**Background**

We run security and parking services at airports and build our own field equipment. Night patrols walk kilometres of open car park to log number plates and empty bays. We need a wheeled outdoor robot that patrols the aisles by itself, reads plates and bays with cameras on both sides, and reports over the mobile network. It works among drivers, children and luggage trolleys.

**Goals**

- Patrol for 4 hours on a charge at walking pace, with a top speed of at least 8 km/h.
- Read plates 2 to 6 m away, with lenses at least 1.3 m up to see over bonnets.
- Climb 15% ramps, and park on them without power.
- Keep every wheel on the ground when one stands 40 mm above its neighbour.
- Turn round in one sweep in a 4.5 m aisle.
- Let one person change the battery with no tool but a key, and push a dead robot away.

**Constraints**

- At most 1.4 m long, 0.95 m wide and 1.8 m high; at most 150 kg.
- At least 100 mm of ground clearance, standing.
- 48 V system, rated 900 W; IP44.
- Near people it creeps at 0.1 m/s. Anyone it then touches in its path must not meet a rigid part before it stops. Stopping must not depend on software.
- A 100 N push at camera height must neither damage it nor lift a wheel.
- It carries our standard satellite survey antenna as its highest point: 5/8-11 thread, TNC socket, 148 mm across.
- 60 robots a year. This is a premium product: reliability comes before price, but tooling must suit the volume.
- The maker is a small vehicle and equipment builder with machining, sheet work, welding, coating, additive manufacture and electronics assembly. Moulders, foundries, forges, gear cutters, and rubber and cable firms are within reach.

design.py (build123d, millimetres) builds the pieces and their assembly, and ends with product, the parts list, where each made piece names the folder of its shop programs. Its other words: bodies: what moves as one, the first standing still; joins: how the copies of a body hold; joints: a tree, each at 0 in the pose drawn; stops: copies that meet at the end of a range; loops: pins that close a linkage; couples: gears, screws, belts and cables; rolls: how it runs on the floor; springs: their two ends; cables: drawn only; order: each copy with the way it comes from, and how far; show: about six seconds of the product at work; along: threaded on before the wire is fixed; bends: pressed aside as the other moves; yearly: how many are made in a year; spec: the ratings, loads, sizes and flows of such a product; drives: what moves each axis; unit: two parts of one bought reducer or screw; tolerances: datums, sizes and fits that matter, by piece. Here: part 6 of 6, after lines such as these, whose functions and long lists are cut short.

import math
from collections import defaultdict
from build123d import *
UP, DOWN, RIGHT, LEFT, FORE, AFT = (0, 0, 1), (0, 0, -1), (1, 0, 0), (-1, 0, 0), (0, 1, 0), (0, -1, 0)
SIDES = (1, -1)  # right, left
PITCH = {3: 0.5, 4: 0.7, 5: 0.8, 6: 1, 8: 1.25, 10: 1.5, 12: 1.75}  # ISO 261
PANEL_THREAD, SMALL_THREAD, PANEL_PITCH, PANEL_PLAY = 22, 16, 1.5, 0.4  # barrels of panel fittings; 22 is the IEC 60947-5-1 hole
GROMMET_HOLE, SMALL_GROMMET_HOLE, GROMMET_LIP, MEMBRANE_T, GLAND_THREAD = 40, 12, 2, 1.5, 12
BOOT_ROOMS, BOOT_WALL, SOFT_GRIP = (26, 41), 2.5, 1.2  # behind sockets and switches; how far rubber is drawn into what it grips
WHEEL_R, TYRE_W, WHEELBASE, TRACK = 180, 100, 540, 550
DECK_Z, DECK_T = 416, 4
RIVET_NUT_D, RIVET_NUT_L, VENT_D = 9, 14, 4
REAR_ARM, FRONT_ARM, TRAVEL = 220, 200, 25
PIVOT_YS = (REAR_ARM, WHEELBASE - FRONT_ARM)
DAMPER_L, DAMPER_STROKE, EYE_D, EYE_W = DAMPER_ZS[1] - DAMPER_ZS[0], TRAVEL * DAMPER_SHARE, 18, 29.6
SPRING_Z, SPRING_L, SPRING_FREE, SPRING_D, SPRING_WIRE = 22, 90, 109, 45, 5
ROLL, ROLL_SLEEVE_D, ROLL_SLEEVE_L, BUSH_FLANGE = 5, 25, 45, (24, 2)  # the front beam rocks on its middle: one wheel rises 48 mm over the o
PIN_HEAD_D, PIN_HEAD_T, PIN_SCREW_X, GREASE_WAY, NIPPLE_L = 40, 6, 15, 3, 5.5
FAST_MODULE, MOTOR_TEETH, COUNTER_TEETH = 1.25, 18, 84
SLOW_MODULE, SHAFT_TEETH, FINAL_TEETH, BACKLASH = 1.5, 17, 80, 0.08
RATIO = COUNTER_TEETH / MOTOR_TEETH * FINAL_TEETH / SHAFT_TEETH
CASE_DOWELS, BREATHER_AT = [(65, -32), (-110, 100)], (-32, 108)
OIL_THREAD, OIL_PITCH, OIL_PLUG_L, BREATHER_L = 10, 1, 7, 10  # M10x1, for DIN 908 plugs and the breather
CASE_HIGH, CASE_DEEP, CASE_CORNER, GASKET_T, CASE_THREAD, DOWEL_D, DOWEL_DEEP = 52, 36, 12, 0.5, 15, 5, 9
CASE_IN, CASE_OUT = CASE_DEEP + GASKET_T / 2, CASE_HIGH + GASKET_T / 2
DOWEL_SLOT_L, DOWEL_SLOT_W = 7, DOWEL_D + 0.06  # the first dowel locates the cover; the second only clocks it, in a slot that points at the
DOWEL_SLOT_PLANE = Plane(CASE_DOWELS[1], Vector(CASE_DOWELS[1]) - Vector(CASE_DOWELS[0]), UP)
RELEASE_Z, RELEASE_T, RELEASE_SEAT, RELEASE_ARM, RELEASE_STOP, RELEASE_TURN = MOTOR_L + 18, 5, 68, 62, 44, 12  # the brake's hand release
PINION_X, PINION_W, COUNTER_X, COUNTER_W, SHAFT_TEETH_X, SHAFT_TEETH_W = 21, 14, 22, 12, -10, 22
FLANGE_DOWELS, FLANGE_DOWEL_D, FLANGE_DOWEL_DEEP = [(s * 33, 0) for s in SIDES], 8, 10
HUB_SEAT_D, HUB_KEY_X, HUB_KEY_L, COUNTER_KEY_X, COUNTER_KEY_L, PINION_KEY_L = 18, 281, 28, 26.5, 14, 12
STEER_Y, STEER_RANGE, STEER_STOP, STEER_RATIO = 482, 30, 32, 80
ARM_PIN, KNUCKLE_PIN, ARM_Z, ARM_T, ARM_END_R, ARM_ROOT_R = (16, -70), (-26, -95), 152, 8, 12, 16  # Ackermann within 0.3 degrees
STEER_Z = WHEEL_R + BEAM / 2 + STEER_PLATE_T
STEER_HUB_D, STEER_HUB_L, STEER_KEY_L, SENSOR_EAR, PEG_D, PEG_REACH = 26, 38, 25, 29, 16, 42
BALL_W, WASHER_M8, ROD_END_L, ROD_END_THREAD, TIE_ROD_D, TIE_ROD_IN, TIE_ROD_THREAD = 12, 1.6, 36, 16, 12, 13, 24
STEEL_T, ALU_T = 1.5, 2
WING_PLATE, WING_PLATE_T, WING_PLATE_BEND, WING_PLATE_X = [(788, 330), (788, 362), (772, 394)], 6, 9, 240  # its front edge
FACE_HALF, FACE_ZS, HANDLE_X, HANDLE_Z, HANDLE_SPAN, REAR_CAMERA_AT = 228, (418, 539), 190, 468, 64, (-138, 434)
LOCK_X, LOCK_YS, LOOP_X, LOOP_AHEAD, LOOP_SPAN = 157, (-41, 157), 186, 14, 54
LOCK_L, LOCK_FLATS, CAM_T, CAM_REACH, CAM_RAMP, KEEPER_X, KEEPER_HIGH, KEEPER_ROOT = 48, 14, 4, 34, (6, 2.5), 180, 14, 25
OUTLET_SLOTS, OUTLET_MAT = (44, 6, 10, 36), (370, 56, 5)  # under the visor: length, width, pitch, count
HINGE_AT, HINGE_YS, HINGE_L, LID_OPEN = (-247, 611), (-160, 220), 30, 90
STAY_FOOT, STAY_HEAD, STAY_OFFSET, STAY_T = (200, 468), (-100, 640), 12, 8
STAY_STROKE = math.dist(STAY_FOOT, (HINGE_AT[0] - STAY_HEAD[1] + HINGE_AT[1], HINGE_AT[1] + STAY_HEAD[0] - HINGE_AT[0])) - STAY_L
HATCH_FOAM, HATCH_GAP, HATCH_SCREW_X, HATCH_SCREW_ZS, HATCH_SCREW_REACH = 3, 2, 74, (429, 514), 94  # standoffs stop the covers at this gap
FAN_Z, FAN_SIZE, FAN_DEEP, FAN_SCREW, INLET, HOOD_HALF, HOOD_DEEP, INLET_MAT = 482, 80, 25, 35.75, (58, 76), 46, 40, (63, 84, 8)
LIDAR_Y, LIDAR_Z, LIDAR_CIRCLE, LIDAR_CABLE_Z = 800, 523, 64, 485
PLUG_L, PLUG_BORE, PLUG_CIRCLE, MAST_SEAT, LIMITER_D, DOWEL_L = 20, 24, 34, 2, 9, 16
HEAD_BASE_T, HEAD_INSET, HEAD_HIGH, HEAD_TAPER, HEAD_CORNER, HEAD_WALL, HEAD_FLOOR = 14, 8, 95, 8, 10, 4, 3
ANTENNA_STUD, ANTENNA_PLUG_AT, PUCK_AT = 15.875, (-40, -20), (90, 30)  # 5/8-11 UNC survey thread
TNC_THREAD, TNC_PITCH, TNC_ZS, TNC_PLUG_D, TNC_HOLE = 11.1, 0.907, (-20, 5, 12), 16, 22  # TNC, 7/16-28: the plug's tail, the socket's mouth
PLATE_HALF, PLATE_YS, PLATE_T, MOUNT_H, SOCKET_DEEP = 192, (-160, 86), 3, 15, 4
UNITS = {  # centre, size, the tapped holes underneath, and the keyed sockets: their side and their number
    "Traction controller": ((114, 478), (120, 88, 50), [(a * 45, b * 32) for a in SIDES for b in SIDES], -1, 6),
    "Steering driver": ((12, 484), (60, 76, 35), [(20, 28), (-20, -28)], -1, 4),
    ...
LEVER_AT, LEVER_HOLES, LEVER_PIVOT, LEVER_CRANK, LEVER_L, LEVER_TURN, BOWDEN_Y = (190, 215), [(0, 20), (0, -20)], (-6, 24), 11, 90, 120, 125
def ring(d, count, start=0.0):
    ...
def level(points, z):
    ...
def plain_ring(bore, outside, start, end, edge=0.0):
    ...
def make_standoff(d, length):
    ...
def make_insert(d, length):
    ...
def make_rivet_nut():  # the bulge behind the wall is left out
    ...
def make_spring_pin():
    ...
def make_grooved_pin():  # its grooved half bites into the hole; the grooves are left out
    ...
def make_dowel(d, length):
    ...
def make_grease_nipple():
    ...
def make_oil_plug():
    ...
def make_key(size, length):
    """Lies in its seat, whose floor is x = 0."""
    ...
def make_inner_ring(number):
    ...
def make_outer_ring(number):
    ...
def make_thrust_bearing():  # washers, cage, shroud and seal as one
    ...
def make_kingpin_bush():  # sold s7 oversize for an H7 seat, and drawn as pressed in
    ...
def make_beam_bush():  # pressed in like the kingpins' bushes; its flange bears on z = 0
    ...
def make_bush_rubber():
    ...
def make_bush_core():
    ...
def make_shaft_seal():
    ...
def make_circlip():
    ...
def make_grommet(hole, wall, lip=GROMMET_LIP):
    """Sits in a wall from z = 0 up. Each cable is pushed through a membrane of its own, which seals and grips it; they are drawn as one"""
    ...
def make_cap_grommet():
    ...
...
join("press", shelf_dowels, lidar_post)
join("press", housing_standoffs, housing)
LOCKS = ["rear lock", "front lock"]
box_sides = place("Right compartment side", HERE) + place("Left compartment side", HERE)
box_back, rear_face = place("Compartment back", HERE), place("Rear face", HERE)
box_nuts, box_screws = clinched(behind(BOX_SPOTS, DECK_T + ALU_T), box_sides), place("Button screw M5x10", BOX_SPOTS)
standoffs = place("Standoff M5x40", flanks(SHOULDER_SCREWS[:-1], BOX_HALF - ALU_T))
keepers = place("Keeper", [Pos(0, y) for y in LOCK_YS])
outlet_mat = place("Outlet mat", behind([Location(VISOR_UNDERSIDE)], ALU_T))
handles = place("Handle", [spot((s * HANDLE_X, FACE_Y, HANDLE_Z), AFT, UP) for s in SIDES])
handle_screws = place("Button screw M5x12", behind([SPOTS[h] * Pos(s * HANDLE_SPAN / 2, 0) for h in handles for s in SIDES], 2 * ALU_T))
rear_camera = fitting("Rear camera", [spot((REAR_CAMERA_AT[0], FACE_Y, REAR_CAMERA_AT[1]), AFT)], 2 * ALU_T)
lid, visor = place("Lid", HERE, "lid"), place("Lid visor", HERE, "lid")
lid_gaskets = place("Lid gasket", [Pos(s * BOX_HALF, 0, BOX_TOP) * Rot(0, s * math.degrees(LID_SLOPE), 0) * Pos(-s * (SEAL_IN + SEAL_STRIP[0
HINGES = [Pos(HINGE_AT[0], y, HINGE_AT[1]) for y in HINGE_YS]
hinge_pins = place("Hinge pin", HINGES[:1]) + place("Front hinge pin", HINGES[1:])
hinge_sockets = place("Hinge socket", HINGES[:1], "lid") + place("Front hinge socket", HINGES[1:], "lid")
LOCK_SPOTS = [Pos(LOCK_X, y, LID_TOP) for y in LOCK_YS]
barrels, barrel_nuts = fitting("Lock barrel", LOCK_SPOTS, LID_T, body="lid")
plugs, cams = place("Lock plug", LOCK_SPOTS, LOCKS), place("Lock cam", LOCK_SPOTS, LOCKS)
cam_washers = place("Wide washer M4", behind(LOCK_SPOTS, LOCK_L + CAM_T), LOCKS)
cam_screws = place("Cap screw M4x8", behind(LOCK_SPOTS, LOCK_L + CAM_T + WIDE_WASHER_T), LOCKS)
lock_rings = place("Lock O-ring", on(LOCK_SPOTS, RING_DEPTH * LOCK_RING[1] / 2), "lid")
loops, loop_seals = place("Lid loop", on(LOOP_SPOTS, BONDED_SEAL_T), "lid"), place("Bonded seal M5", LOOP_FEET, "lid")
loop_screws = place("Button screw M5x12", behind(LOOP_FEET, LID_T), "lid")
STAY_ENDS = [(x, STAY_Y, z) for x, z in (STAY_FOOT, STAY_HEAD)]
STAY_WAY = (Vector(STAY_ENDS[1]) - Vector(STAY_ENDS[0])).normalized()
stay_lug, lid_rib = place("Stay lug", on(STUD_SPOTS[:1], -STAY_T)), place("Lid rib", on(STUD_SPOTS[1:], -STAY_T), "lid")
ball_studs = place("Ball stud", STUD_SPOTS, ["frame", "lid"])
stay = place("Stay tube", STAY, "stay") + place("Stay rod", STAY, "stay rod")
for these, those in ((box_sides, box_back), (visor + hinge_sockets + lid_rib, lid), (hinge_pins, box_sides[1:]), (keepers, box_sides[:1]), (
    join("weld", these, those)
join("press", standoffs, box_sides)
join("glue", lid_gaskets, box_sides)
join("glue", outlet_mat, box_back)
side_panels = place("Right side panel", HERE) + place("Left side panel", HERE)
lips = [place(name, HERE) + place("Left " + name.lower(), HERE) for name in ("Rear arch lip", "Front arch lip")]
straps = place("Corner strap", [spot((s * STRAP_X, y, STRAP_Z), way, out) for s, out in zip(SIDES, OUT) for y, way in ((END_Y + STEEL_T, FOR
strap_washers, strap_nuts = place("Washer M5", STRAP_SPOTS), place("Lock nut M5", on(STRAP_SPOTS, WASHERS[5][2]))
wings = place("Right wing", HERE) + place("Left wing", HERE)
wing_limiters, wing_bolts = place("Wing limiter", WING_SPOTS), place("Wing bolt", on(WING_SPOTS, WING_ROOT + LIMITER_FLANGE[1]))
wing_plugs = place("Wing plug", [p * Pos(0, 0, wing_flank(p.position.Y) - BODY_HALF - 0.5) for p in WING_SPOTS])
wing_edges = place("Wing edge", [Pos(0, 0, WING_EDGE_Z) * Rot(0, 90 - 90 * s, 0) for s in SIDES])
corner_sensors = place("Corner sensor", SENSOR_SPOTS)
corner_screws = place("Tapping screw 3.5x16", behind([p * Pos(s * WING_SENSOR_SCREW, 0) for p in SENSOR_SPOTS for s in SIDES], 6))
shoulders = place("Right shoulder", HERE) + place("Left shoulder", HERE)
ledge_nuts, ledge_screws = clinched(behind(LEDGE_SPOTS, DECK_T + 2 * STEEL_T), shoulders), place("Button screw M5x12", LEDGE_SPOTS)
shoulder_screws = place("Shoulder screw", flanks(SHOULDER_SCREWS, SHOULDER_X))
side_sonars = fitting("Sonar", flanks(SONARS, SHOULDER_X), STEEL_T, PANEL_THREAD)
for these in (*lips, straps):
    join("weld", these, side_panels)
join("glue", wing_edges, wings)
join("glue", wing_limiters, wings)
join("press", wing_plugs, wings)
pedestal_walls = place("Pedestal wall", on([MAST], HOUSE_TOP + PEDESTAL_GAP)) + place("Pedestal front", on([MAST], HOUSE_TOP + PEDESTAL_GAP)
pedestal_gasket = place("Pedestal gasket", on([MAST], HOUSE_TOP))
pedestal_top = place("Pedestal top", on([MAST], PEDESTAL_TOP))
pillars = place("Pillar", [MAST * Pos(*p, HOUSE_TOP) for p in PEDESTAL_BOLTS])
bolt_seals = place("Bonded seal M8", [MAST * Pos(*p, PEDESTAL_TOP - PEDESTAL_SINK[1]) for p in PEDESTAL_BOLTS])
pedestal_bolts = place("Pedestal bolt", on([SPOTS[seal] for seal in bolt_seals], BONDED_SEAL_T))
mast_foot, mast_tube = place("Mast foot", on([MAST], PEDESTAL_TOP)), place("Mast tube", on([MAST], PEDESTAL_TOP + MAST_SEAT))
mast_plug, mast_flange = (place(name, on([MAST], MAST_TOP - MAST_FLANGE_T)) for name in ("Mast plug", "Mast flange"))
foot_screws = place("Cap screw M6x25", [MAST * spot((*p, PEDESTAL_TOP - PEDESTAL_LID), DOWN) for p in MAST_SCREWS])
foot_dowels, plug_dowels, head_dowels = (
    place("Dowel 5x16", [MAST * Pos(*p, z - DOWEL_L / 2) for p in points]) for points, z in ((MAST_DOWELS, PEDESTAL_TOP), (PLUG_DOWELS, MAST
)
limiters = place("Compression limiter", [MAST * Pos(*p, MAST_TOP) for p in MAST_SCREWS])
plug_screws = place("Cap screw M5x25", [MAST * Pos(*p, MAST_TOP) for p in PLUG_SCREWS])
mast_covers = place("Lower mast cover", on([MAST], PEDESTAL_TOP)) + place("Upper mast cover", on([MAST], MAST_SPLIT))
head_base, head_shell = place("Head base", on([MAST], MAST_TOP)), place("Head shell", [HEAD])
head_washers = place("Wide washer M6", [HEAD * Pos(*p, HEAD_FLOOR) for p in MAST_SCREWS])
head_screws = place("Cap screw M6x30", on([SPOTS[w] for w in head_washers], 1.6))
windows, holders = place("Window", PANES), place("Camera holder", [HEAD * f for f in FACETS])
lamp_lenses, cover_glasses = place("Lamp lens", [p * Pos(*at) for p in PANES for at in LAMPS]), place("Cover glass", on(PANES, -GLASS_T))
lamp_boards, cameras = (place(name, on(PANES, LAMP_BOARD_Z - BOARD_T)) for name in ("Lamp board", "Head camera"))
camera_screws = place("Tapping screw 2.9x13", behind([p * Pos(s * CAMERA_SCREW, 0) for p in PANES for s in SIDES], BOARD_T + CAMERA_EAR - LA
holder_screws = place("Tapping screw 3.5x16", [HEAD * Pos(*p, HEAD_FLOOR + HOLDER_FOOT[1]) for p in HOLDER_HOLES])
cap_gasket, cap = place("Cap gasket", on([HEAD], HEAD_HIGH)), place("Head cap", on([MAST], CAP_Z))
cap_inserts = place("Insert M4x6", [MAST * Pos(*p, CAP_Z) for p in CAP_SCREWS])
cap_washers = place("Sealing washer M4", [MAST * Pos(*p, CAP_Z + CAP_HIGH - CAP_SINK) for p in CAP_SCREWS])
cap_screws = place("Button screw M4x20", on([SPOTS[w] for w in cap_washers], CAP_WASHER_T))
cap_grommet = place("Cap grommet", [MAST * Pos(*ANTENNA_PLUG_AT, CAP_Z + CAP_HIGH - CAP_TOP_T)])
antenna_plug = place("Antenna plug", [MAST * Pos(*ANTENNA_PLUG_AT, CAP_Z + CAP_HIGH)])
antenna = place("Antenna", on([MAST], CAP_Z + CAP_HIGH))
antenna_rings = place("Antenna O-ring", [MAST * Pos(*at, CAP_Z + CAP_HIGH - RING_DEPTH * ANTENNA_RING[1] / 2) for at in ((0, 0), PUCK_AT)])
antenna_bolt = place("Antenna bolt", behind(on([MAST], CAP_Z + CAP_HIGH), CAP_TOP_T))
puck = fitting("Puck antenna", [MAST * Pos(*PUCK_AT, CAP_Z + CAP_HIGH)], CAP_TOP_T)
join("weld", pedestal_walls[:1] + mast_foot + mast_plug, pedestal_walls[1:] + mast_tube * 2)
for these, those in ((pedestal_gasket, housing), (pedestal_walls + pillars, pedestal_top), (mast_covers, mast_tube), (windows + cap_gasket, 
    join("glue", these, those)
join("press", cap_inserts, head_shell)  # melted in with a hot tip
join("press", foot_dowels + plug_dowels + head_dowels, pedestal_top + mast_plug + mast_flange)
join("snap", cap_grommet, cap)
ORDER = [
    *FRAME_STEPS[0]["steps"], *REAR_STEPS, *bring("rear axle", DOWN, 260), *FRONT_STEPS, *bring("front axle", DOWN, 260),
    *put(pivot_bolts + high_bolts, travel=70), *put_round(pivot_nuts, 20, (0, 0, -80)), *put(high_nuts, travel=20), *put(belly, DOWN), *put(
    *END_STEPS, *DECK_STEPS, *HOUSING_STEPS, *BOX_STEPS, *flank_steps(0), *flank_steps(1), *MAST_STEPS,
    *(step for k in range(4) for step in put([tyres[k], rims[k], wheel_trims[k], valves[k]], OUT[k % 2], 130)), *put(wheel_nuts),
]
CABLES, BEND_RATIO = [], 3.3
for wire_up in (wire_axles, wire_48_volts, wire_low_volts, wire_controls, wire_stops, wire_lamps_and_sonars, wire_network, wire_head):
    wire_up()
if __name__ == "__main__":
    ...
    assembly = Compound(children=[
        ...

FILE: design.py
        *copies("Standoff M3x8", make_standoff(3, 8)),  # Standoff M3x8
        *copies("Standoff M5x4", make_standoff(5, ALU_T + HATCH_GAP)),  # Standoff M5x4
        *copies("Standoff M5x35", make_standoff(5, 35)),  # Standoff M5x35
        *copies("Standoff M5x40", make_standoff(5, 40)),  # Standoff M5x40
        *copies("Insert M4x6", make_insert(4, 6)),  # Insert M4x6
        *copies("Compression limiter", plain_ring(6.5, LIMITER_D, 0, HEAD_BASE_T + HEAD_FLOOR, 0.3)),  # Compression limiter
        *copies("Rivet nut", make_rivet_nut()),  # Rivet nut
        *copies("Spring pin", make_spring_pin()),  # Spring pin
        *copies("Grooved pin", make_grooved_pin()),  # Grooved pin
        *copies("Dowel 5x16", make_dowel(DOWEL_D, DOWEL_L)),  # Dowel 5x16
        *copies("Dowel 8x20", make_dowel(FLANGE_DOWEL_D, 2 * FLANGE_DOWEL_DEEP)),  # Dowel 8x20
        *copies("Key 3x3x12", make_key(3, PINION_KEY_L)),  # Key 3x3x12
        *copies("Key 5x5x14", make_key(5, COUNTER_KEY_L)),  # Key 5x5x14
        *copies("Key 5x5x25", make_key(5, STEER_KEY_L)),  # Key 5x5x25
        *copies("Key 6x6x28", make_key(6, HUB_KEY_L)),  # Key 6x6x28
        *copies("Bearing 6002 inner ring", make_inner_ring(6002)),  # Bearing 6002 inner ring
        *copies("Bearing 6002 outer ring", make_outer_ring(6002)),  # Bearing 6002 outer ring
        *copies("Bearing 6004 inner ring", make_inner_ring(6004)),  # Bearing 6004 inner ring
        *copies("Bearing 6004 outer ring", make_outer_ring(6004)),  # Bearing 6004 outer ring
        *copies("Bearing 6005 inner ring", make_inner_ring(6005)),  # Bearing 6005 inner ring
        *copies("Bearing 6005 outer ring", make_outer_ring(6005)),  # Bearing 6005 outer ring
        *copies("Bearing 6204 inner ring", make_inner_ring(6204)),  # Bearing 6204 inner ring
        *copies("Bearing 6204 outer ring", make_outer_ring(6204)),  # Bearing 6204 outer ring
        *copies("Thrust bearing", make_thrust_bearing()),  # Thrust bearing
        *copies("Kingpin bush", make_kingpin_bush()),  # Kingpin bush
        *copies("Beam bush", make_beam_bush()),  # Beam bush
        *copies("Buffer", make_buffer()),  # Buffer
        *copies("Bush rubber", make_bush_rubber()),  # Bush rubber
        *copies("Bush core", make_bush_core()),  # Bush core
        *copies("Shaft seal", make_shaft_seal()),  # Shaft seal
        *copies("Circlip", make_circlip()),  # Circlip
        *copies("Deck grommet", make_grommet(GROMMET_HOLE, DECK_T)),  # Deck grommet
        *copies("Wall grommet", make_grommet(GROMMET_HOLE, ALU_T)),  # Wall grommet
        *copies("Side grommet", make_grommet(SMALL_GROMMET_HOLE, WING_PLATE_T, 1)),  # Side grommet
        *copies("Small grommet", make_grommet(SMALL_GROMMET_HOLE, DECK_T, 1)),  # Small grommet
        *copies("Cap grommet", make_cap_grommet()),  # Cap grommet
        *copies("Short boot", make_boot(BOOT_ROOMS[0])),  # Short boot
        *copies("Long boot", make_boot(BOOT_ROOMS[1])),  # Long boot
        *copies("Cable gland", make_cable_gland()),  # Cable gland
        *copies("Breather", make_breather()),  # Breather
        *copies("Oil plug", make_oil_plug()),  # Oil plug
        *copies("Grease nipple", make_grease_nipple()),  # Grease nipple
        *copies("Tyre", make_tyre()),  # Tyre
        *copies("Rim", make_rim()),  # Rim
        *copies("Wheel trim", make_wheel_trim()),  # Wheel trim
        *copies("Tyre valve", make_tyre_valve()),  # Tyre valve
        *copies("Damper body", make_damper_body()),  # Damper body
        *copies("Damper rod", make_damper_rod()),  # Damper rod
        *copies("Spring collar", make_spring_collar()),  # Spring collar
        *copies("Differential cage", make_differential_cage()),  # Differential cage
        *copies("Side gear", make_side_gear()),  # Side gear
        *copies("Motor stator", make_motor_stator()),  # Motor stator
        *copies("Motor rotor", make_motor_rotor()),  # Motor rotor

        *copies("Motor brake", make_motor_brake()),  # Motor brake
        *copies("Release ring", make_release_ring()),  # Release ring
        *copies("Lever base", make_lever_base()),  # Lever base
        *copies("Release lever", make_release_lever()),  # Release lever
        *copies("Motor encoder", make_motor_encoder()),  # Motor encoder
        *copies("Steering stator", make_steering_stator()),  # Steering stator
        *copies("Steering rotor", make_steering_rotor()),  # Steering rotor
        *copies("Steering gearbox", make_steering_gearbox()),  # Steering gearbox
        *copies("Steering output", make_steering_output()),  # Steering output
        *copies("Angle sensor", make_angle_sensor()),  # Angle sensor
        *copies("Angle ring", make_angle_ring()),  # Angle ring
        *copies("Rod end", make_rod_end()),  # Rod end
        *copies("Rod ball", make_rod_ball()),  # Rod ball
        *copies("Battery", make_battery()),  # Battery
        *copies("Stop button", make_stop_button()),  # Stop button
        *copies("Push button", make_push_button()),  # Push button
        *copies("Rear sonar", make_rear_sonar()),  # Rear sonar
        *copies("Charge socket", make_charge_socket()),  # Charge socket
        *copies("Main switch", make_main_switch()),  # Main switch
        *copies("Corner lamp", make_corner_lamp()),  # Corner lamp
        *copies("Warning lamp", make_warning_lamp()),  # Warning lamp
        *copies("Rear camera", make_rear_camera()),  # Rear camera
        *copies("Side camera", make_side_camera()),  # Side camera
        *copies("Puck antenna", make_puck_antenna()),  # Puck antenna
        *copies("Sonar", make_sonar()),  # Sonar
        *copies("Corner sensor", make_corner_sensor()),  # Corner sensor
        *copies("Contact edge", make_contact_edge(0)),  # Contact edge
        *copies("Front contact edge", make_contact_edge(1)),  # Front contact edge
        *copies("Wing edge", make_wing_edge()),  # Wing edge
        *copies("Handle", make_handle()),  # Handle
        *copies("Lid loop", make_lid_loop()),  # Lid loop
        *copies("Lock barrel", make_lock_barrel()),  # Lock barrel
        *copies("Lock plug", make_lock_plug()),  # Lock plug
        *copies("Lock cam", make_lock_cam()),  # Lock cam
        *copies("Hinge pin", make_hinge_pin()),  # Hinge pin
        *copies("Hinge socket", make_hinge_socket()),  # Hinge socket
        *copies("Front hinge pin", make_front_hinge_pin()),  # Front hinge pin
        *copies("Front hinge socket", make_front_hinge_socket()),  # Front hinge socket
        *copies("Stay tube", make_stay_tube()),  # Stay tube
        *copies("Stay rod", make_stay_rod()),  # Stay rod
        *copies("Ball stud", make_ball_stud()),  # Ball stud
        *copies("Cover glass", make_cover_glass()),  # Cover glass
        *copies("Lamp lens", make_lamp_lens()),  # Lamp lens
        *copies("Head camera", make_head_camera()),  # Head camera
        *copies("Antenna", make_antenna()),  # Antenna
        *copies("Antenna plug", make_antenna_plug()),  # Antenna plug
        *copies("Lidar", make_lidar()),  # Lidar
        *copies("Fan", make_fan()),  # Fan
        *copies("Filter hood", make_filter_hood()),  # Filter hood
        *copies("Inlet mat", make_mat(*INLET_MAT)),  # Inlet mat
        *copies("Outlet mat", make_mat(*OUTLET_MAT)),  # Outlet mat
        *copies("Rubber mount", make_rubber_mount()),  # Rubber mount
        *copies("Traction controller", make_unit("Traction controller", 9)),  # Traction controller
        *copies("Steering driver", make_unit("Steering driver", 5)),  # Steering driver
        *copies("Contactor", studded("Contactor", 42)),  # Contactor
        *copies("Precharge unit", studded("Precharge unit")),  # Precharge unit
        *copies("Safety relay", make_unit("Safety relay")),  # Safety relay
        *copies("Fuse block", studded("Fuse block")),  # Fuse block
        *copies("Converter 12 V", make_unit("Converter 12 V", 9)),  # Converter 12 V
        *copies("Converter 5 V", make_unit("Converter 5 V", 5)),  # Converter 5 V
        *copies("Computer", make_unit("Computer", 11)),  # Computer
        *copies("Network switch", make_unit("Network switch")),  # Network switch
        *copies("Router", make_unit("Router")),  # Router
        *copies("Fuse strip", make_unit("Fuse strip")),  # Fuse strip
        *copies("Satellite receiver", make_unit("Satellite receiver")),  # Satellite receiver
        *copies("Inertial unit", make_unit("Inertial unit")),  # Inertial unit
    ])


def made(material, finish, *names):
    return {name: {"folder": name.lower().replace(" ", "_"), "material": material, "finish": finish} for name in names}


def bought(name, finish=None, grams=None, threads=None, **more):
    return {key: value for key, value in dict(bought=name, finish=finish, grams=grams, threads=threads, **more).items() if value}


def thread(d, start, way, length, pitch=None, male=False):
    return {"male": male, "d": d, "pitch": pitch or PITCH[d], "from": list(start), "to": list(Vector(start) + Vector(way) * length)}


def barrel_thread(d, length):
    return thread(d, (0, 0, 0), DOWN, length, PANEL_PITCH, True)


def unit_threads(name):
    return [thread(4, p, UP, 9) for p in level(UNITS[name][2], 0)]


def hinge(body, on_body, at, axis, **more):
    return {"name": body, "type": "hinge", "on": on_body, "moves": body, "at": list(at), "axis": list(axis), **more}


def slide(body, on_body, at, axis, travel, **more):
    return {**hinge(body, on_body, at, axis, range=travel, **more), "type": "slide"}


def pin(a, b, at, axis):
    return {"between": [a, b], "at": list(at), "axis": list(axis)}


TUBE_STEEL, STRONG_STEEL, SHEET_STEEL, SHEET_ALU, BAR_ALU = "mild steel S235", "structural steel S355", "steel DC01", "aluminium 5052-H32", "aluminium 6061-T6"
WHITE, GREY, BLACK, ZINC = "#eef0f2 paint", "#7c818b paint", "black paint", "zinc steel"
ROAD_WHEEL = "8-inch alloy wheel with 360 x 100 tubeless tyre"
DRIVE_MOTOR = "brushless motor 48 V 700 W 3000 rpm with shaft seal, 4 N m spring-applied brake, hand release and 1024-line encoder"
STEERING_SERVO = "servo motor 48 V 140 W with 80:1 planetary reducer"
DIFFERENTIAL = "bevel planetary differential gearbox 120 N m"
ANGLE_ENCODER, ROD_END, PIVOT_BUSH = "12-bit absolute ring encoder 5 V", "ISO 12240-4 rod end M8", "rubber-metal bush 10 x 20 x 40"
DAMPER, LID_STAY = "coil-over damper 168 mm, 35 mm stroke", "telescopic friction lid stay 100 N with end catch and ball studs"
CAM_LOCK, HINGE = "IP65 cam lock 16 mm with two flats, long barrel, sealed plug and keyway shutter", "weld-on aluminium hinge 60 mm"
FRONT_HINGE = "weld-on aluminium hinge 60 mm, reversed"
RELEASE_LEVER, FILTER_HOOD = "over-centre cable lever with interlock switch", "rain hood for 80 mm fan with slide-in G3 filter mat"

PIECES = {
    **made(TUBE_STEEL, GREY, "Rail", "Cross tube", "Outrigger", "Keel", "Post", "Hanger", "Pivot cheek", "Damper lug", "Battery tray", "Rear bumper bracket", "Front bumper bracket", "Bumper rail"),
    **made(TUBE_STEEL, GREY, "Front bumper rail", "Bumper arm", "Buffer post"),
    **made(STRONG_STEEL, GREY, "Wing plate", "Left wing plate"),
    **made(TUBE_STEEL, BLACK, "Rear link", "Front link", "Link sleeve", "Axle flange", "Axle tube", "Bearing cup", "Ballast seat", "Ballast", "Front beam", "Beam sleeve", "Stop peg", "Support leg", "Support foot", "Support top"),
    **made(STRONG_STEEL, BLACK, "Kingpin fork", "Steering plate", "Cradle"),
    **made(TUBE_STEEL, ZINC, "Knuckle", "Knuckle arm", "Steering arm"),
    **made(STRONG_STEEL, ZINC, "Steering hub"),
    **made(SHEET_ALU, "aluminium", "Battery bar", "Belly plate", "Control box", "Electronics plate"),
    **made(SHEET_ALU, GREY, "Deck", "Right compartment side", "Left compartment side", "Compartment back", "Rear face", "Lid", "Lid visor", "Lid rib", "Stay lug", "Keeper", "Bulkhead", "Gutter"),
    **made(SHEET_ALU, WHITE, "Housing", "Housing rim", "Nose", "Nose cover", "Lidar post", "Lidar shelf", "Pedestal wall", "Pedestal front"),
    **made(BAR_ALU, WHITE, "Pedestal top"),
    **made(BAR_ALU, "aluminium", "Gear case", "Gear cover", "Mast foot", "Mast tube", "Mast plug", "Mast flange", "Pillar"),
    **made("acetal (POM)", "black plastic", "Cable ring"),
    **made("spring steel", "red paint", "Rear spring", "Front spring"),
    **made("card", "green paper", "Case gasket"),
    **made("case-hardening steel 16MnCr5", "steel", "Motor pinion", "Counter gear", "Countershaft", "Final gear"),
    **made("stainless steel 303", "stainless steel", "Gear spacer", "Hub spacer", "Bearing spacer", "Axle washer"),
    **made("alloy steel 42CrMo4", ZINC, "Half shaft", "Stub axle"),
    **made("steel C45", ZINC, "Kingpin", "Beam pin", "Rear hub", "Front hub", "Tie rod"),
    **made(SHEET_STEEL, GREY, "Rear panel", "Front panel"),
    **made(SHEET_STEEL, WHITE, "Right side panel", "Left side panel", "Rear arch lip", "Front arch lip", "Left rear arch lip", "Left front arch lip", "Corner strap", "Right shoulder", "Left shoulder"),
    **made("PA12", WHITE, "Right wing", "Left wing", "Lower mast cover", "Upper mast cover", "Head shell", "Head cap"),
    **made("PA12", "black plastic", "Head base", "Camera holder"),
    **made("acrylic", "#17181b plastic", "Window"),
    **made("resin", "#9c1f3c plastic", "Red lens"),
    **made("foam", "white rubber", "Pedestal gasket"),
    **made("foam", "black rubber", "Hatch gasket", "Cap gasket", "Battery pad", "Battery collar"),
    **made("FR4", "green plastic", "Lamp board", "Controller board"),
    "Cap screw M3x8": bought("ISO4762 M3x8"),
    "Cap screw M4x8": bought("ISO4762 M4x8"),
    "Cap screw M4x75": bought("ISO4762 M4x75", "stainless steel"),
    "Cap screw M5x12": bought("ISO4762 M5x12"),
    "Cap screw M5x16": bought("ISO4762 M5x16"),
    "Cap screw M5x25": bought("ISO4762 M5x25"),
    "Cap screw M5x65": bought("ISO4762 M5x65"),
    "Cap screw M5x120": bought("ISO4762 M5x120"),
    "Cap screw M6x20": bought("ISO4762 M6x20"),
    "Cap screw M6x25": bought("ISO4762 M6x25"),
    "Cap screw M6x30": bought("ISO4762 M6x30"),
    "Cap screw M8x35": bought("ISO4762 M8x35"),
    "Cap screw M8x50": bought("ISO4762 M8x50"),
    "Cap screw M10x65": bought("ISO4762 M10x65"),
    "Button screw M3x6": bought("ISO7380 M3x6", "stainless steel"),
    "Button screw M4x8": bought("ISO7380 M4x8", "stainless steel"),
    "Button screw M4x10": bought("ISO7380 M4x10", "stainless steel"),
    "Button screw M4x12": bought("ISO7380 M4x12", "stainless steel"),
    "Button screw M4x20": bought("ISO7380 M4x20", "stainless steel"),
    "Button screw M5x10": bought("ISO7380 M5x10", "stainless steel"),
    "Button screw M5x12": bought("ISO7380 M5x12", "stainless steel"),
    "Button screw M5x16": bought("ISO7380 M5x16", "stainless steel"),
    "Button screw M6x16": bought("ISO7380 M6x16", "stainless steel"),
    "Shoulder screw": bought("ISO7380 M5x10", "blackened steel"),
    "Tapping screw 2.9x9.5": bought("TAPPING 2.9x9.5", "stainless steel"),
    "Tapping screw 2.9x13": bought("TAPPING 2.9x13", "stainless steel"),
    "Tapping screw 3.5x16": bought("TAPPING 3.5x16", "stainless steel"),
    "Pedestal bolt": bought("ISO4762 M8x130", "stainless steel"),
    "Wing bolt": bought("ISO4762 M6x25", "stainless steel"),
    "Wing limiter": bought("flanged compression limiter 6.5 x 9 x 14", "stainless steel", 4),
    "Wing plug": bought("flush blanking plug for an 11 mm hole", "#eef0f2 rubber", 0.5, material="TPE"),
    "Wheel stud": bought("ISO4017 M10x30"),
    "Wheel nut": bought("DIN1587 M10", "chrome"),
    "Antenna bolt": bought("hexagon bolt 5/8-11 x 7/8", "stainless steel", 55, [thread(ANTENNA_STUD, (0, 0, 0), DOWN, 22, 2.309, True)]),
    "Thumb screw": bought("DIN 464 knurled thumb screw M6x20", "stainless steel", 28, [thread(6, (0, 0, 0), DOWN, 20, male=True)]),
    "Lock nut M4": bought("ISO10511 M4"),
    "Lock nut M5": bought("ISO7040 M5"),
    "Lock nut M8": bought("ISO7040 M8"),
    "Lock nut M10": bought("ISO7040 M10"),
    "Lock nut M12": bought("ISO7040 M12"),
    "Washer M5": bought("ISO7089 M5"),
    "Washer M8": bought("ISO7089 M8"),
    "Heavy washer M10": bought("DIN 7349 heavy washer 10.5 x 25 x 4", ZINC, 13),
    "Wide washer M4": bought("ISO 7093 wide washer 4.3 x 12 x 1", ZINC, 1),
    "Wide washer M6": bought("ISO 7093 wide washer 6.4 x 18 x 1.6", ZINC, 2.8),
    "Sealing washer M4": bought("NYLON M4"),
    "Bonded seal M5": bought("bonded seal washer 5.7 x 10 x 1", "stainless steel", 0.4),
    "Bonded seal M8": bought("bonded seal washer 8.7 x 14 x 1", "stainless steel", 0.7),
    "Lock O-ring": bought("ORING 18x1.5", material="rubber EPDM"),
    "Antenna O-ring": bought("ORING 30x2", material="rubber EPDM"),
    "Thin nut M8": bought("ISO4035 M8"),
    "Panel nut M12": bought("panel ring nut M12x1.5", "nickel", 3, [thread(GLAND_THREAD, (0, 0, 0), UP, 4, PANEL_PITCH)]),
    "Panel nut M16": bought("panel ring nut M16x1.5", "nickel", 4, [thread(SMALL_THREAD, (0, 0, 0), UP, 4, PANEL_PITCH)]),
    "Panel nut M22": bought("panel ring nut M22x1.5", "nickel", 5, [thread(PANEL_THREAD, (0, 0, 0), UP, 4, PANEL_PITCH)]),
    "Clinch nut M5": bought("CLINCH M5"),
    "Clinch stud M5x12": bought("STUD M5x12"),
    "Standoff M3x8": bought("STANDOFF M3x8"),
    "Standoff M5x4": bought("STANDOFF M5x4"),
    "Standoff M5x35": bought("STANDOFF M5x35"),
    "Standoff M5x40": bought("STANDOFF M5x40"),
    "Insert M4x6": bought("INSERT M4x6"),
    "Compression limiter": bought("compression limiter 6.5 x 9 x 17", "stainless steel", 4),
    "Rivet nut": bought("flush knurled rivet nut M6", ZINC, 3, [thread(6, (0, 0, 0), DOWN, RIVET_NUT_L)]),
    "Spring pin": bought("ISO 8752 spring pin 5 x 36", "blackened steel", 3.4, material="spring steel"),
    "Grooved pin": bought("ISO 8745 half-length grooved pin 5 x 12", "stainless steel", 1.8),
    "Dowel 5x16": bought("ISO2338 5x16"),
    "Dowel 8x20": bought("ISO2338 8x20"),
    "Key 3x3x12": bought("DIN 6885 A parallel key 3x3x12", "steel", 0.8),
    "Key 5x5x14": bought("DIN 6885 A parallel key 5x5x14", "steel", 2.5),
    "Key 5x5x25": bought("DIN 6885 A parallel key 5x5x25", "steel", 4.5),
    "Key 6x6x28": bought("DIN 6885 A parallel key 6x6x28", "steel", 7.5),
    "Bearing 6002 inner ring": bought("BEARING 6002"),
    "Bearing 6002 outer ring": bought("BEARING 6002"),
    "Bearing 6004 inner ring": bought("BEARING 6004"),
    "Bearing 6004 outer ring": bought("BEARING 6004"),
    "Bearing 6005 inner ring": bought("BEARING 6005"),
    "Bearing 6005 outer ring": bought("BEARING 6005"),
    "Bearing 6204 inner ring": bought("BEARING 6204"),
    "Bearing 6204 outer ring": bought("BEARING 6204"),
    "Thrust bearing": bought("shrouded, sealed and greased thrust ball bearing 15 x 30 x 9", "steel", 28),
    "Kingpin bush": bought("oil-filled sintered bronze bush 15 x 19 x 15", "bronze", 11, material="sintered bronze"),
    "Beam bush": bought("oil-filled sintered bronze flanged bush 15 x 19 x 17", "bronze", 16, material="sintered bronze"),
    "Buffer": bought("plug-in rubber buffer for 30 mm square tube", "black rubber", 26, material="rubber NR"),
    "Bush rubber": bought(PIVOT_BUSH, "black rubber", 22),
    "Bush core": bought(PIVOT_BUSH, "steel", 23),
    "Shaft seal": bought("DIN 3760 shaft seal 20 x 35 x 7", "black rubber", 7, material="rubber NBR"),
    "Circlip": bought("DIN 472 circlip 47 x 1.75", "blackened steel", 6, material="spring steel", flexible=True),
    "Deck grommet": bought("multi-cable entry plate 40 x 4, a membrane for each cable, IP65", "black rubber", 6, material="rubber EPDM"),
    "Wall grommet": bought("multi-cable entry plate 40 x 2, a membrane for each cable, IP65", "black rubber", 5, material="rubber EPDM"),
    "Side grommet": bought("membrane grommet 12 x 6", "black rubber", 0.6, material="rubber EPDM"),
    "Small grommet": bought("membrane grommet 12 x 4", "black rubber", 0.5, material="rubber EPDM"),
    "Cap grommet": bought("grommet 16 x 22 x 4", "black rubber", 2, material="rubber EPDM"),
    "Short boot": bought("rear sealing boot 22 x 26", "black rubber", 7, material="rubber EPDM"),
    "Long boot": bought("rear sealing boot 22 x 41", "black rubber", 10, material="rubber EPDM"),
    "Lid gasket": bought("hollow EPDM sponge seal 12 x 5, self-adhesive, 575 long", "black rubber", 11, material="foam"),
    "Gutter gasket": bought("hollow EPDM sponge seal 12 x 5, self-adhesive, 450 long", "black rubber", 9, material="foam"),
    "Cable gland": bought("GLAND M12", "black plastic"),
    "Breather": bought("breather plug M10x1", "brass", 14, [thread(OIL_THREAD, (0, 0, 0), DOWN, BREATHER_L, OIL_PITCH, True)]),
    "Oil plug": bought("DIN 908 screw plug M10x1 with sealing ring", ZINC, 8, [thread(OIL_THREAD, (0, 0, 0), DOWN, OIL_PLUG_L, OIL_PITCH, True)]),
    "Grease nipple": bought("DIN 71412 grease nipple M6", ZINC, 2.5, [thread(6, (0, 0, 0), DOWN, NIPPLE_L, male=True)]),
    "Tyre": bought(ROAD_WHEEL, "#1c1c1e rubber", 2100, material="rubber NR"),
    "Rim": bought(ROAD_WHEEL, "black paint", 1400, material="aluminium A356"),
    "Wheel trim": bought(ROAD_WHEEL, "chrome", 40, material="ABS"),
    "Tyre valve": bought(ROAD_WHEEL, "black rubber", 8),
    "Damper body": bought(DAMPER, "black paint", 210),
    "Damper rod": bought(DAMPER, "chrome", 110),
    "Spring collar": bought("slotted spring collar 48 mm", "aluminium", 22),
    "Differential cage": bought(DIFFERENTIAL, "steel", 720),
    "Side gear": bought(DIFFERENTIAL, "steel", 90),
    "Motor stator": bought(DRIVE_MOTOR, "black paint", 3300),
    "Motor rotor": bought(DRIVE_MOTOR, "steel", 1300, [thread(4, (0, 0, PINION_X + 0.5 - CASE_OUT), UP, 10)]),
    "Motor brake": bought(DRIVE_MOTOR, ZINC, 700),
    "Release ring": bought(DRIVE_MOTOR, ZINC, 50),
    "Lever base": bought(RELEASE_LEVER, "black plastic", 45, [thread(4, p, UP, 8) for p in level(LEVER_HOLES, 0)]),
    "Release lever": bought(RELEASE_LEVER, "red plastic", 20),
    "Motor encoder": bought(DRIVE_MOTOR, "black plastic", 80),
    "Steering stator": bought(STEERING_SERVO, "black paint", 750),
    "Steering rotor": bought(STEERING_SERVO, "steel", 250),
    "Steering gearbox": bought(STEERING_SERVO, "aluminium", 750),
    "Steering output": bought(STEERING_SERVO, "steel", 380, [thread(6, (0, 0, ARM_Z + ARM_T + 0.5 - STEER_Z), UP, 14)]),
    "Angle sensor": bought(ANGLE_ENCODER, "black plastic", 30),
    "Angle ring": bought(ANGLE_ENCODER, "steel", 18),
    "Rod end": bought(ROD_END, ZINC, 36, [thread(8, (ROD_END_L, 0, 0), LEFT, ROD_END_THREAD)]),
    "Rod ball": bought(ROD_END, "chrome", 10),
    "Battery": bought("LiFePO4 battery pack 48 V 20 Ah with two grips, management board, charge gauge on CAN, protection, 50 A fuse, fused charge port and thermistor", "#27408b paint", 10500),
    "Stop button": bought("emergency stop button 22 mm, latching, 2 NC contacts, IP65", "#c8203c plastic", 55, [barrel_thread(PANEL_THREAD, 36)]),
    "Push button": bought("sealed push button 16 mm, 12 V 2 A", "stainless steel", 18, [barrel_thread(SMALL_THREAD, 22)]),
    "Rear sonar": bought("sealed ultrasonic reversing sensor M22 5 V 0.1 W, beam 120 x 60 degrees, 3 m", "black plastic", 20, [barrel_thread(PANEL_THREAD, 22)]),
    "Charge socket": bought("sealed charging socket 60 V 10 A with cap and two NC plug-detect contacts", "black plastic", 35, [barrel_thread(PANEL_THREAD, 22)]),
    "Main switch": bought("sealed rotary battery switch 60 V 50 A", "black plastic", 70, [barrel_thread(PANEL_THREAD, 32)]),
    "Corner lamp": bought("LED marker lamp 12 V 1 W", "#c9ced3 plastic", 14, [barrel_thread(SMALL_THREAD, 16)]),
    "Warning lamp": bought("LED flasher module 12 V 2 W", "white plastic", 20, [barrel_thread(SMALL_THREAD, 14)]),
    "Rear camera": bought("sealed bullet camera, power over Ethernet, 1 W", "black paint", 55, [barrel_thread(SMALL_THREAD, 14)]),
    "Side camera": bought("sealed side camera on swivel foot, power over Ethernet, 1 W", "black paint", 85, [barrel_thread(SMALL_THREAD, 14)]),
    "Puck antenna": bought("4G and Wi-Fi puck antenna", "white plastic", 30, [barrel_thread(SMALL_THREAD, 12)]),
    "Sonar": bought("sealed ultrasonic sensor M22 5 V 0.1 W", "black plastic", 15, [barrel_thread(PANEL_THREAD, 22)]),
    "Corner sensor": bought("blind-spot lidar, power over Ethernet, 2 W", "black plastic", 140),
    "Contact edge": bought("safety contact edge 25 x 35 with 8k2 end resistor, 25 mm travel, 680 long", "black rubber", 430, material="rubber EPDM"),
    "Front contact edge": bought("safety contact edge 25 x 35 with 8k2 end resistor, 25 mm travel, 670 long", "black rubber", 420, material="rubber EPDM"),
    "Wing edge": bought("safety contact edge 20 x 25 with 8k2 end resistor, 18 mm travel, 155 long", "white rubber", 55, material="rubber EPDM"),
    "Handle": bought("nylon bow handle, 64 mm centres", "black plastic", 32, [thread(5, (s * HANDLE_SPAN / 2, 0, 0), UP, 11) for s in SIDES]),
    "Lid loop": bought("zinc loop pull, 54 mm centres", "black paint", 70, [thread(5, (s * LOOP_SPAN / 2, 0, 0), UP, 11) for s in SIDES]),
    "Lock barrel": bought(CAM_LOCK, "black paint", 45, [barrel_thread(SMALL_THREAD, LOCK_L - 1)]),
    "Lock plug": bought(CAM_LOCK, "blackened steel", 30, [thread(4, (0, 0, -LOCK_L - CAM_T), UP, 12)]),
    "Lock cam": bought("lock cam 34 x 4, ramped tip, square hole", ZINC, 21),
    "Hinge pin": bought(HINGE, GREY, 16, material=BAR_ALU),
    "Hinge socket": bought(HINGE, GREY, 11, material=BAR_ALU),
    "Front hinge pin": bought(FRONT_HINGE, GREY, 16, material=BAR_ALU),
    "Front hinge socket": bought(FRONT_HINGE, GREY, 11, material=BAR_ALU),
    "Stay tube": bought(LID_STAY, "black paint", 130),
    "Stay rod": bought(LID_STAY, "chrome", 110),
    "Ball stud": bought(LID_STAY, ZINC, 8, [thread(6, (0, 0, 0), DOWN, STAY_T - 0.5, male=True)]),
    "Cover glass": bought("coated glass disc 28 x 2", "#3c4048 plastic", 3, material="glass"),
    "Lamp lens": bought("LED collimator lens 20 mm", "#8a8c88 plastic", 2, material="acrylic"),
    "Head camera": bought("5 megapixel network camera with M12 lens, power over Ethernet, 2 W", "black plastic", 70),
    "Antenna": bought("GNSS survey antenna with 5/8-11 thread and TNC socket", "white plastic", 400, [thread(ANTENNA_STUD, (0, 0, 0), UP, 20, 2.309), thread(TNC_THREAD, (*ANTENNA_PLUG_AT, TNC_ZS[1]), UP, 9, TNC_PITCH, True)]),
    "Antenna plug": bought("straight TNC plug", "nickel", 14, [thread(TNC_THREAD, (0, 0, TNC_ZS[2]), DOWN, TNC_ZS[2] - TNC_ZS[1], TNC_PITCH)]),
    "Lidar": bought("16-line lidar, power over Ethernet, 8 W", "#2a2d33 paint", 650, [thread(4, p, UP, 9) for p in level(ring(LIDAR_CIRCLE, 3, 90), 0)]),
    "Fan": bought("fan 80 mm with finger guard 12 V 3 W, 80 m3/h", "black plastic", 95),
    "Filter hood": bought(FILTER_HOOD, "white plastic", 50),
    "Inlet mat": bought(FILTER_HOOD, "grey plastic", 2, material="foam"),
    "Outlet mat": bought("open-cell filter mat 370 x 56 x 5", "black rubber", 3, material="foam"),
    "Rubber mount": bought("rubber bobbin mount 15 x 15, M4 both ends", "black rubber", 8, [thread(4, (0, 0, 0), UP, 6.5), thread(4, (0, 0, MOUNT_H), DOWN, 6.5)]),
    "Traction controller": bought("brushless motor controller 48 V 40 A with CAN and enable input", "aluminium", 800, unit_threads("Traction controller")),
    "Steering driver": bought("servo driver 48 V 10 A with CAN and enable input", "black paint", 230, unit_threads("Steering driver")),
    "Contactor": bought("sealed contactor 48 V 100 A with mirror contact, coil 12 V 2 W", "black plastic", 300, unit_threads("Contactor")),
    "Precharge unit": bought("precharge relay with 47 ohm resistor, 60 V, coil 12 V 1 W", "black plastic", 60, unit_threads("Precharge unit")),
    "Safety relay": bought("two-channel safety relay 12 V 2 W, PL d, for stop button, two interlocks and four 8k2 edges", "yellow plastic", 210, unit_threads("Safety relay")),
    "Fuse block": bought("fuse block with 40 A main fuse and 10 A branch fuse", "black plastic", 60, unit_threads("Fuse block")),
    "Converter 12 V": bought("DC-DC converter 48 V to 12 V 15 A", "aluminium", 420, unit_threads("Converter 12 V")),
    "Converter 5 V": bought("DC-DC converter 12 V to 5 V 3 A", "aluminium", 110, unit_threads("Converter 5 V")),
    "Computer": bought("fanless computer 12 V 40 W", "#3a3d42 paint", 1400, unit_threads("Computer")),
    "Network switch": bought("gigabit switch, 14 ports with power over Ethernet, 12 V 32 W", "#27408b paint", 480, unit_threads("Network switch")),
    "Router": bought("4G and Wi-Fi router 12 V 4 W", "black paint", 220, unit_threads("Router")),
    "Fuse strip": bought("fused distribution strip 12 V, four ways of 5 A", "black plastic", 70, unit_threads("Fuse strip")),
    "Satellite receiver": bought("RTK receiver 5 V 2 W", "aluminium", 130, unit_threads("Satellite receiver")),
    "Inertial unit": bought("inertial unit 5 V 0.5 W", "#c8641e paint", 40, unit_threads("Inertial unit")),
}

MOTOR_TORQUE, MOTOR_RPM, GEAR_YIELD = 2.23, 3000, 0.94
AXLE_TORQUE = round(MOTOR_TORQUE * RATIO * GEAR_YIELD)
SWINGS = [round(math.degrees(math.asin(TRAVEL / arm)), 1) for arm in (REAR_ARM, FRONT_ARM)]
SLOT_FLANKS = [list(DOWEL_SLOT_PLANE.from_local_coords((0, s * DOWEL_SLOT_W / 2, -DOWEL_DEEP / 2))) for s in SIDES]

product = {
    "name": "Car-park patrol robot",
    "yearly": 60,
    "pieces": PIECES,

    "bodies": dict(BODIES),
    "joins": JOINS,
    "tolerances": {
        "Gear cover": {  # the slot's flanks are finished in the set-up that reams the dowel hole and bores the seats
            "datums": [list(Vector(CASE_DOWELS[0]) + (0, DOWEL_D)), [*CASE_DOWELS[0], -DOWEL_DEEP / 2], SLOT_FLANKS[0]],  # joint face, dowel hole, slot
            "features": [{"at": flank, "place": 0.022} for flank in SLOT_FLANKS],
        },
        "together": [["Pedestal top", "Mast foot"]],  # screwed together once the mast is welded, reamed through both, and kept as a pair
    },
    "joints": [
        *(hinge(axle, "frame", (0, y, WHEEL_R), RIGHT, range=[-swing, swing]) for axle, y, swing in zip(AXLES, PIVOT_YS, SWINGS)),
        *(hinge(WHEELS[k], AXLES[0], (s * TRACK / 2, 0, WHEEL_R), LEFT) for k, s in enumerate(SIDES)),
        hinge("differential", AXLES[0], (0, 0, WHEEL_R), LEFT),
        hinge("countershaft", AXLES[0], COUNTER[0].position, LEFT),
        hinge("motor", AXLES[0], SPOTS[stator[0]].position, LEFT),
        hinge("brake release", AXLES[0], SPOTS[stator[0]].position, LEFT, range=[0, RELEASE_TURN]),
        hinge("release lever", "frame", SPOTS[lever[1]].position + (0, *LEVER_PIVOT), RIGHT, range=[0, LEVER_TURN], holds_by=lever),
        hinge(ROCKER, AXLES[1], ROLL_AXIS[0].position, FORE, range=[-ROLL, ROLL]),
        hinge("steering", ROCKER, (0, STEER_Y, ARM_Z), UP, range=[-STEER_RANGE, STEER_RANGE]),
        hinge("steering motor", ROCKER, (0, STEER_Y, STEER_Z), UP),
        *(hinge(KNUCKLES[k], ROCKER, KINGPINS[k].position, UP) for k in range(2)),
        *(hinge(TIES[k], "steering", TIE_PINS[k][0], UP) for k in range(2)),  # ball joints that move in one plane
        *(hinge(WHEELS[2 + k], KNUCKLES[k], (s * TRACK / 2, WHEELBASE, WHEEL_R), LEFT) for k, s in enumerate(SIDES)),
        *(hinge(DAMPERS[k], "frame", HIGH_EYES[k].position, RIGHT) for k in range(4)),
        *(slide(PISTONS[k], DAMPERS[k], DAMPER_FEET[k], UP, [-DAMPER_STROKE, DAMPER_STROKE]) for k in range(4)),
        *(hinge(LOCKS[k], "lid", LOCK_SPOTS[k].position, UP, holds_by=[barrels[k], plugs[k]]) for k in range(2)),  # the lock's own stops allow half a turn
        hinge("lid", "frame", HINGES[0].position, AFT, range=[0, LID_OPEN], after=dict.fromkeys(LOCKS, 180), holds_by=stay),
        hinge("stay", "frame", STAY_ENDS[0], FORE),  # a ball joint that moves in one plane
        slide("stay rod", "stay", STAY_ENDS[1], STAY_WAY, [0, STAY_STROKE]),
    ],
    "loops": [
        *(pin(TIES[k], KNUCKLES[k], TIE_PINS[k][1], UP) for k in range(2)),
        *(pin(PISTONS[k], LINK_BODIES[k], DAMPER_FEET[k], RIGHT) for k in range(4)),
        pin("stay rod", "lid", STAY_ENDS[1], FORE),
    ],
    "couples": [
        *({"follows": WHEELS[k], "drive": "differential", "ratio": 1, "between": [side_gears[k], cage[0]], "unit": True} for k in range(2)),  # as on a straight run: in a bend the wheels differ
        {"follows": "countershaft", "drive": "differential", "ratio": -FINAL_TEETH / SHAFT_TEETH, "between": countershaft + final_gear},
        {"follows": "motor", "drive": "countershaft", "ratio": -COUNTER_TEETH / MOTOR_TEETH, "between": pinion + counter_gear},
        {"follows": "steering motor", "drive": "steering", "ratio": STEER_RATIO, "between": [servo[1], servo[3]], "unit": True},
        {"follows": "brake release", "drive": "release lever", "ratio": RELEASE_TURN / LEVER_TURN, "cable": True},
    ],
    "stops": [
        *({"joint": axle, "at": s * swing, "between": [damper_rods[2 * k], damper_bodies[2 * k]]} for k, (axle, swing) in enumerate(zip(AXLES, SWINGS)) for s in SIDES),
        *({"joint": ROCKER, "at": s * ROLL, "between": beam + cradle} for s in SIDES),
        {"joint": "lid", "at": 0, "between": lid + lid_gaskets[1:]},  # it shuts on all three seals
        {"joint": "lid", "at": LID_OPEN, "between": stay},  # the stay's piston meets the end of its tube
    ],
    "bends": [[buffer, *beam] for buffer in buffers],
    "springs": [{"copy": springs[k], "from": [PISTONS[k], [x, y, z + SPRING_Z]], "to": [DAMPERS[k], [x, y, z + SPRING_Z + SPRING_L]]} for k, (x, y, z) in enumerate(DAMPER_FEET)],
    "drives": [
        {"joint": "differential", "by": stator + rotor, "rated": AXLE_TORQUE, "peak": 2 * AXLE_TORQUE, "speed": round(6 * MOTOR_RPM / RATIO), "brake": True},
        {"joint": "steering", "by": servo[:2], "rated": 30, "peak": 60, "speed": 60},
    ],
    "rolls": {"along": list(FORE), "wheels": [list(pair) for pair in zip(WHEELS, tyres)], "driven_by": WHEELS[0]},
    # Supply rails
    #   48 V, 40 A: battery (20 Ah) > main switch > fuse block > contactor > traction controller (32 A peak) and steering driver (6 A peak), in single leads of 6 and 4 mm2.
    #     The precharge unit bridges the contactor through 47 ohm (1.1 A) until the drives' capacitors are full.
    #     The black leads come back to the traction controller's minus terminal, and from there to the battery.
    #   48 V, 10 A: fuse block's branch > 12 V converter.  48 V, 5 A: charge socket > battery. The charging lead and the 12 V and 5 V leads have two cores.
    #   12 V, 15 A: converter > controller board (5 A, with the safety relay) and fuse strip > computer, network switch, router and 5 V converter.
    #   5 V, 3 A: converter > satellite receiver. The controller board makes its own 5 V for the angle sensor and sonars; the inertial unit hangs on the computer's USB.
    # Drives: the traction controller feeds the motor's phases (orange) and reads its encoder (grey); the steering driver feeds the servo (orange). Both take CAN from the board.
    # Controller board: outputs for brake, contactor coil, precharge, marker, warning and head lamps and fans; inputs for angle sensor, push buttons and the contactor's mirror contact;
    #   a line for each of the eight sonars, which it fires in turn; CAN to the computer and to the battery's management board, whose gauge sends the robot home at 20% of its charge.
    # Stops: the safety relay watches both contacts of the stop button, the release lever's switch, the charge socket's plug-detect contacts and the four contact edges, each with its end resistor,
    #   so the robot can't drive while it is plugged in. Channel A feeds contactor and precharge, channel B the drives' enable inputs. The brake's coil takes its plus from B and returns through
    #   a transistor that only A holds on, so either channel alone stops the drive and sets the brake. The relay resets only once the mirror contact shows the contactor open.
    # Guarding: lidars and sonars look ahead and aside, and the two wide-beam sonars cover the lane behind from 0.25 m on. Close behind, they miss the lane's outer parts, so the robot always reverses at 0.1 m/s; ahead it creeps at 0.1 m/s within 0.5 m of an obstacle.
    #   The edges are the last guard. From a creep, 3 mm to switch, 50 ms of relay and brake and the skid take 10 mm on the level and 14 mm down a ramp of 15%; the bumpers' edges give 25 mm and the wings' 18.
    #   The front edge leads the wings' by 17 mm, and the rear edge leads the visor by 16 to 22 mm.
    # Air: both fans blow in through the hoods in the nose; it passes drives, bulkhead and computer, and leaves under the visor.
    # Cameras, lidar and corner sensors take power and data from the network switch (blue); two coaxial leads go up the mast to the antennas.
    "cables": CABLES,
    "order": ORDER,
    "show": [
        {"move": {"differential": 300}, "seconds": 2},
        {"move": {"steering": STEER_RANGE}, "seconds": 0.7},
        {"move": {"steering": -STEER_RANGE}, "seconds": 1},
        {"move": {"steering": 0}, "seconds": 0.6},
        {"move": dict.fromkeys(LOCKS, 180), "seconds": 0.4},
        {"move": {"lid": LID_OPEN}, "seconds": 1.2},
    ],
    "spec": {"grams": 130000, "volts": 48, "watts": 900, "ip": 44, "run_hours": 4},
}
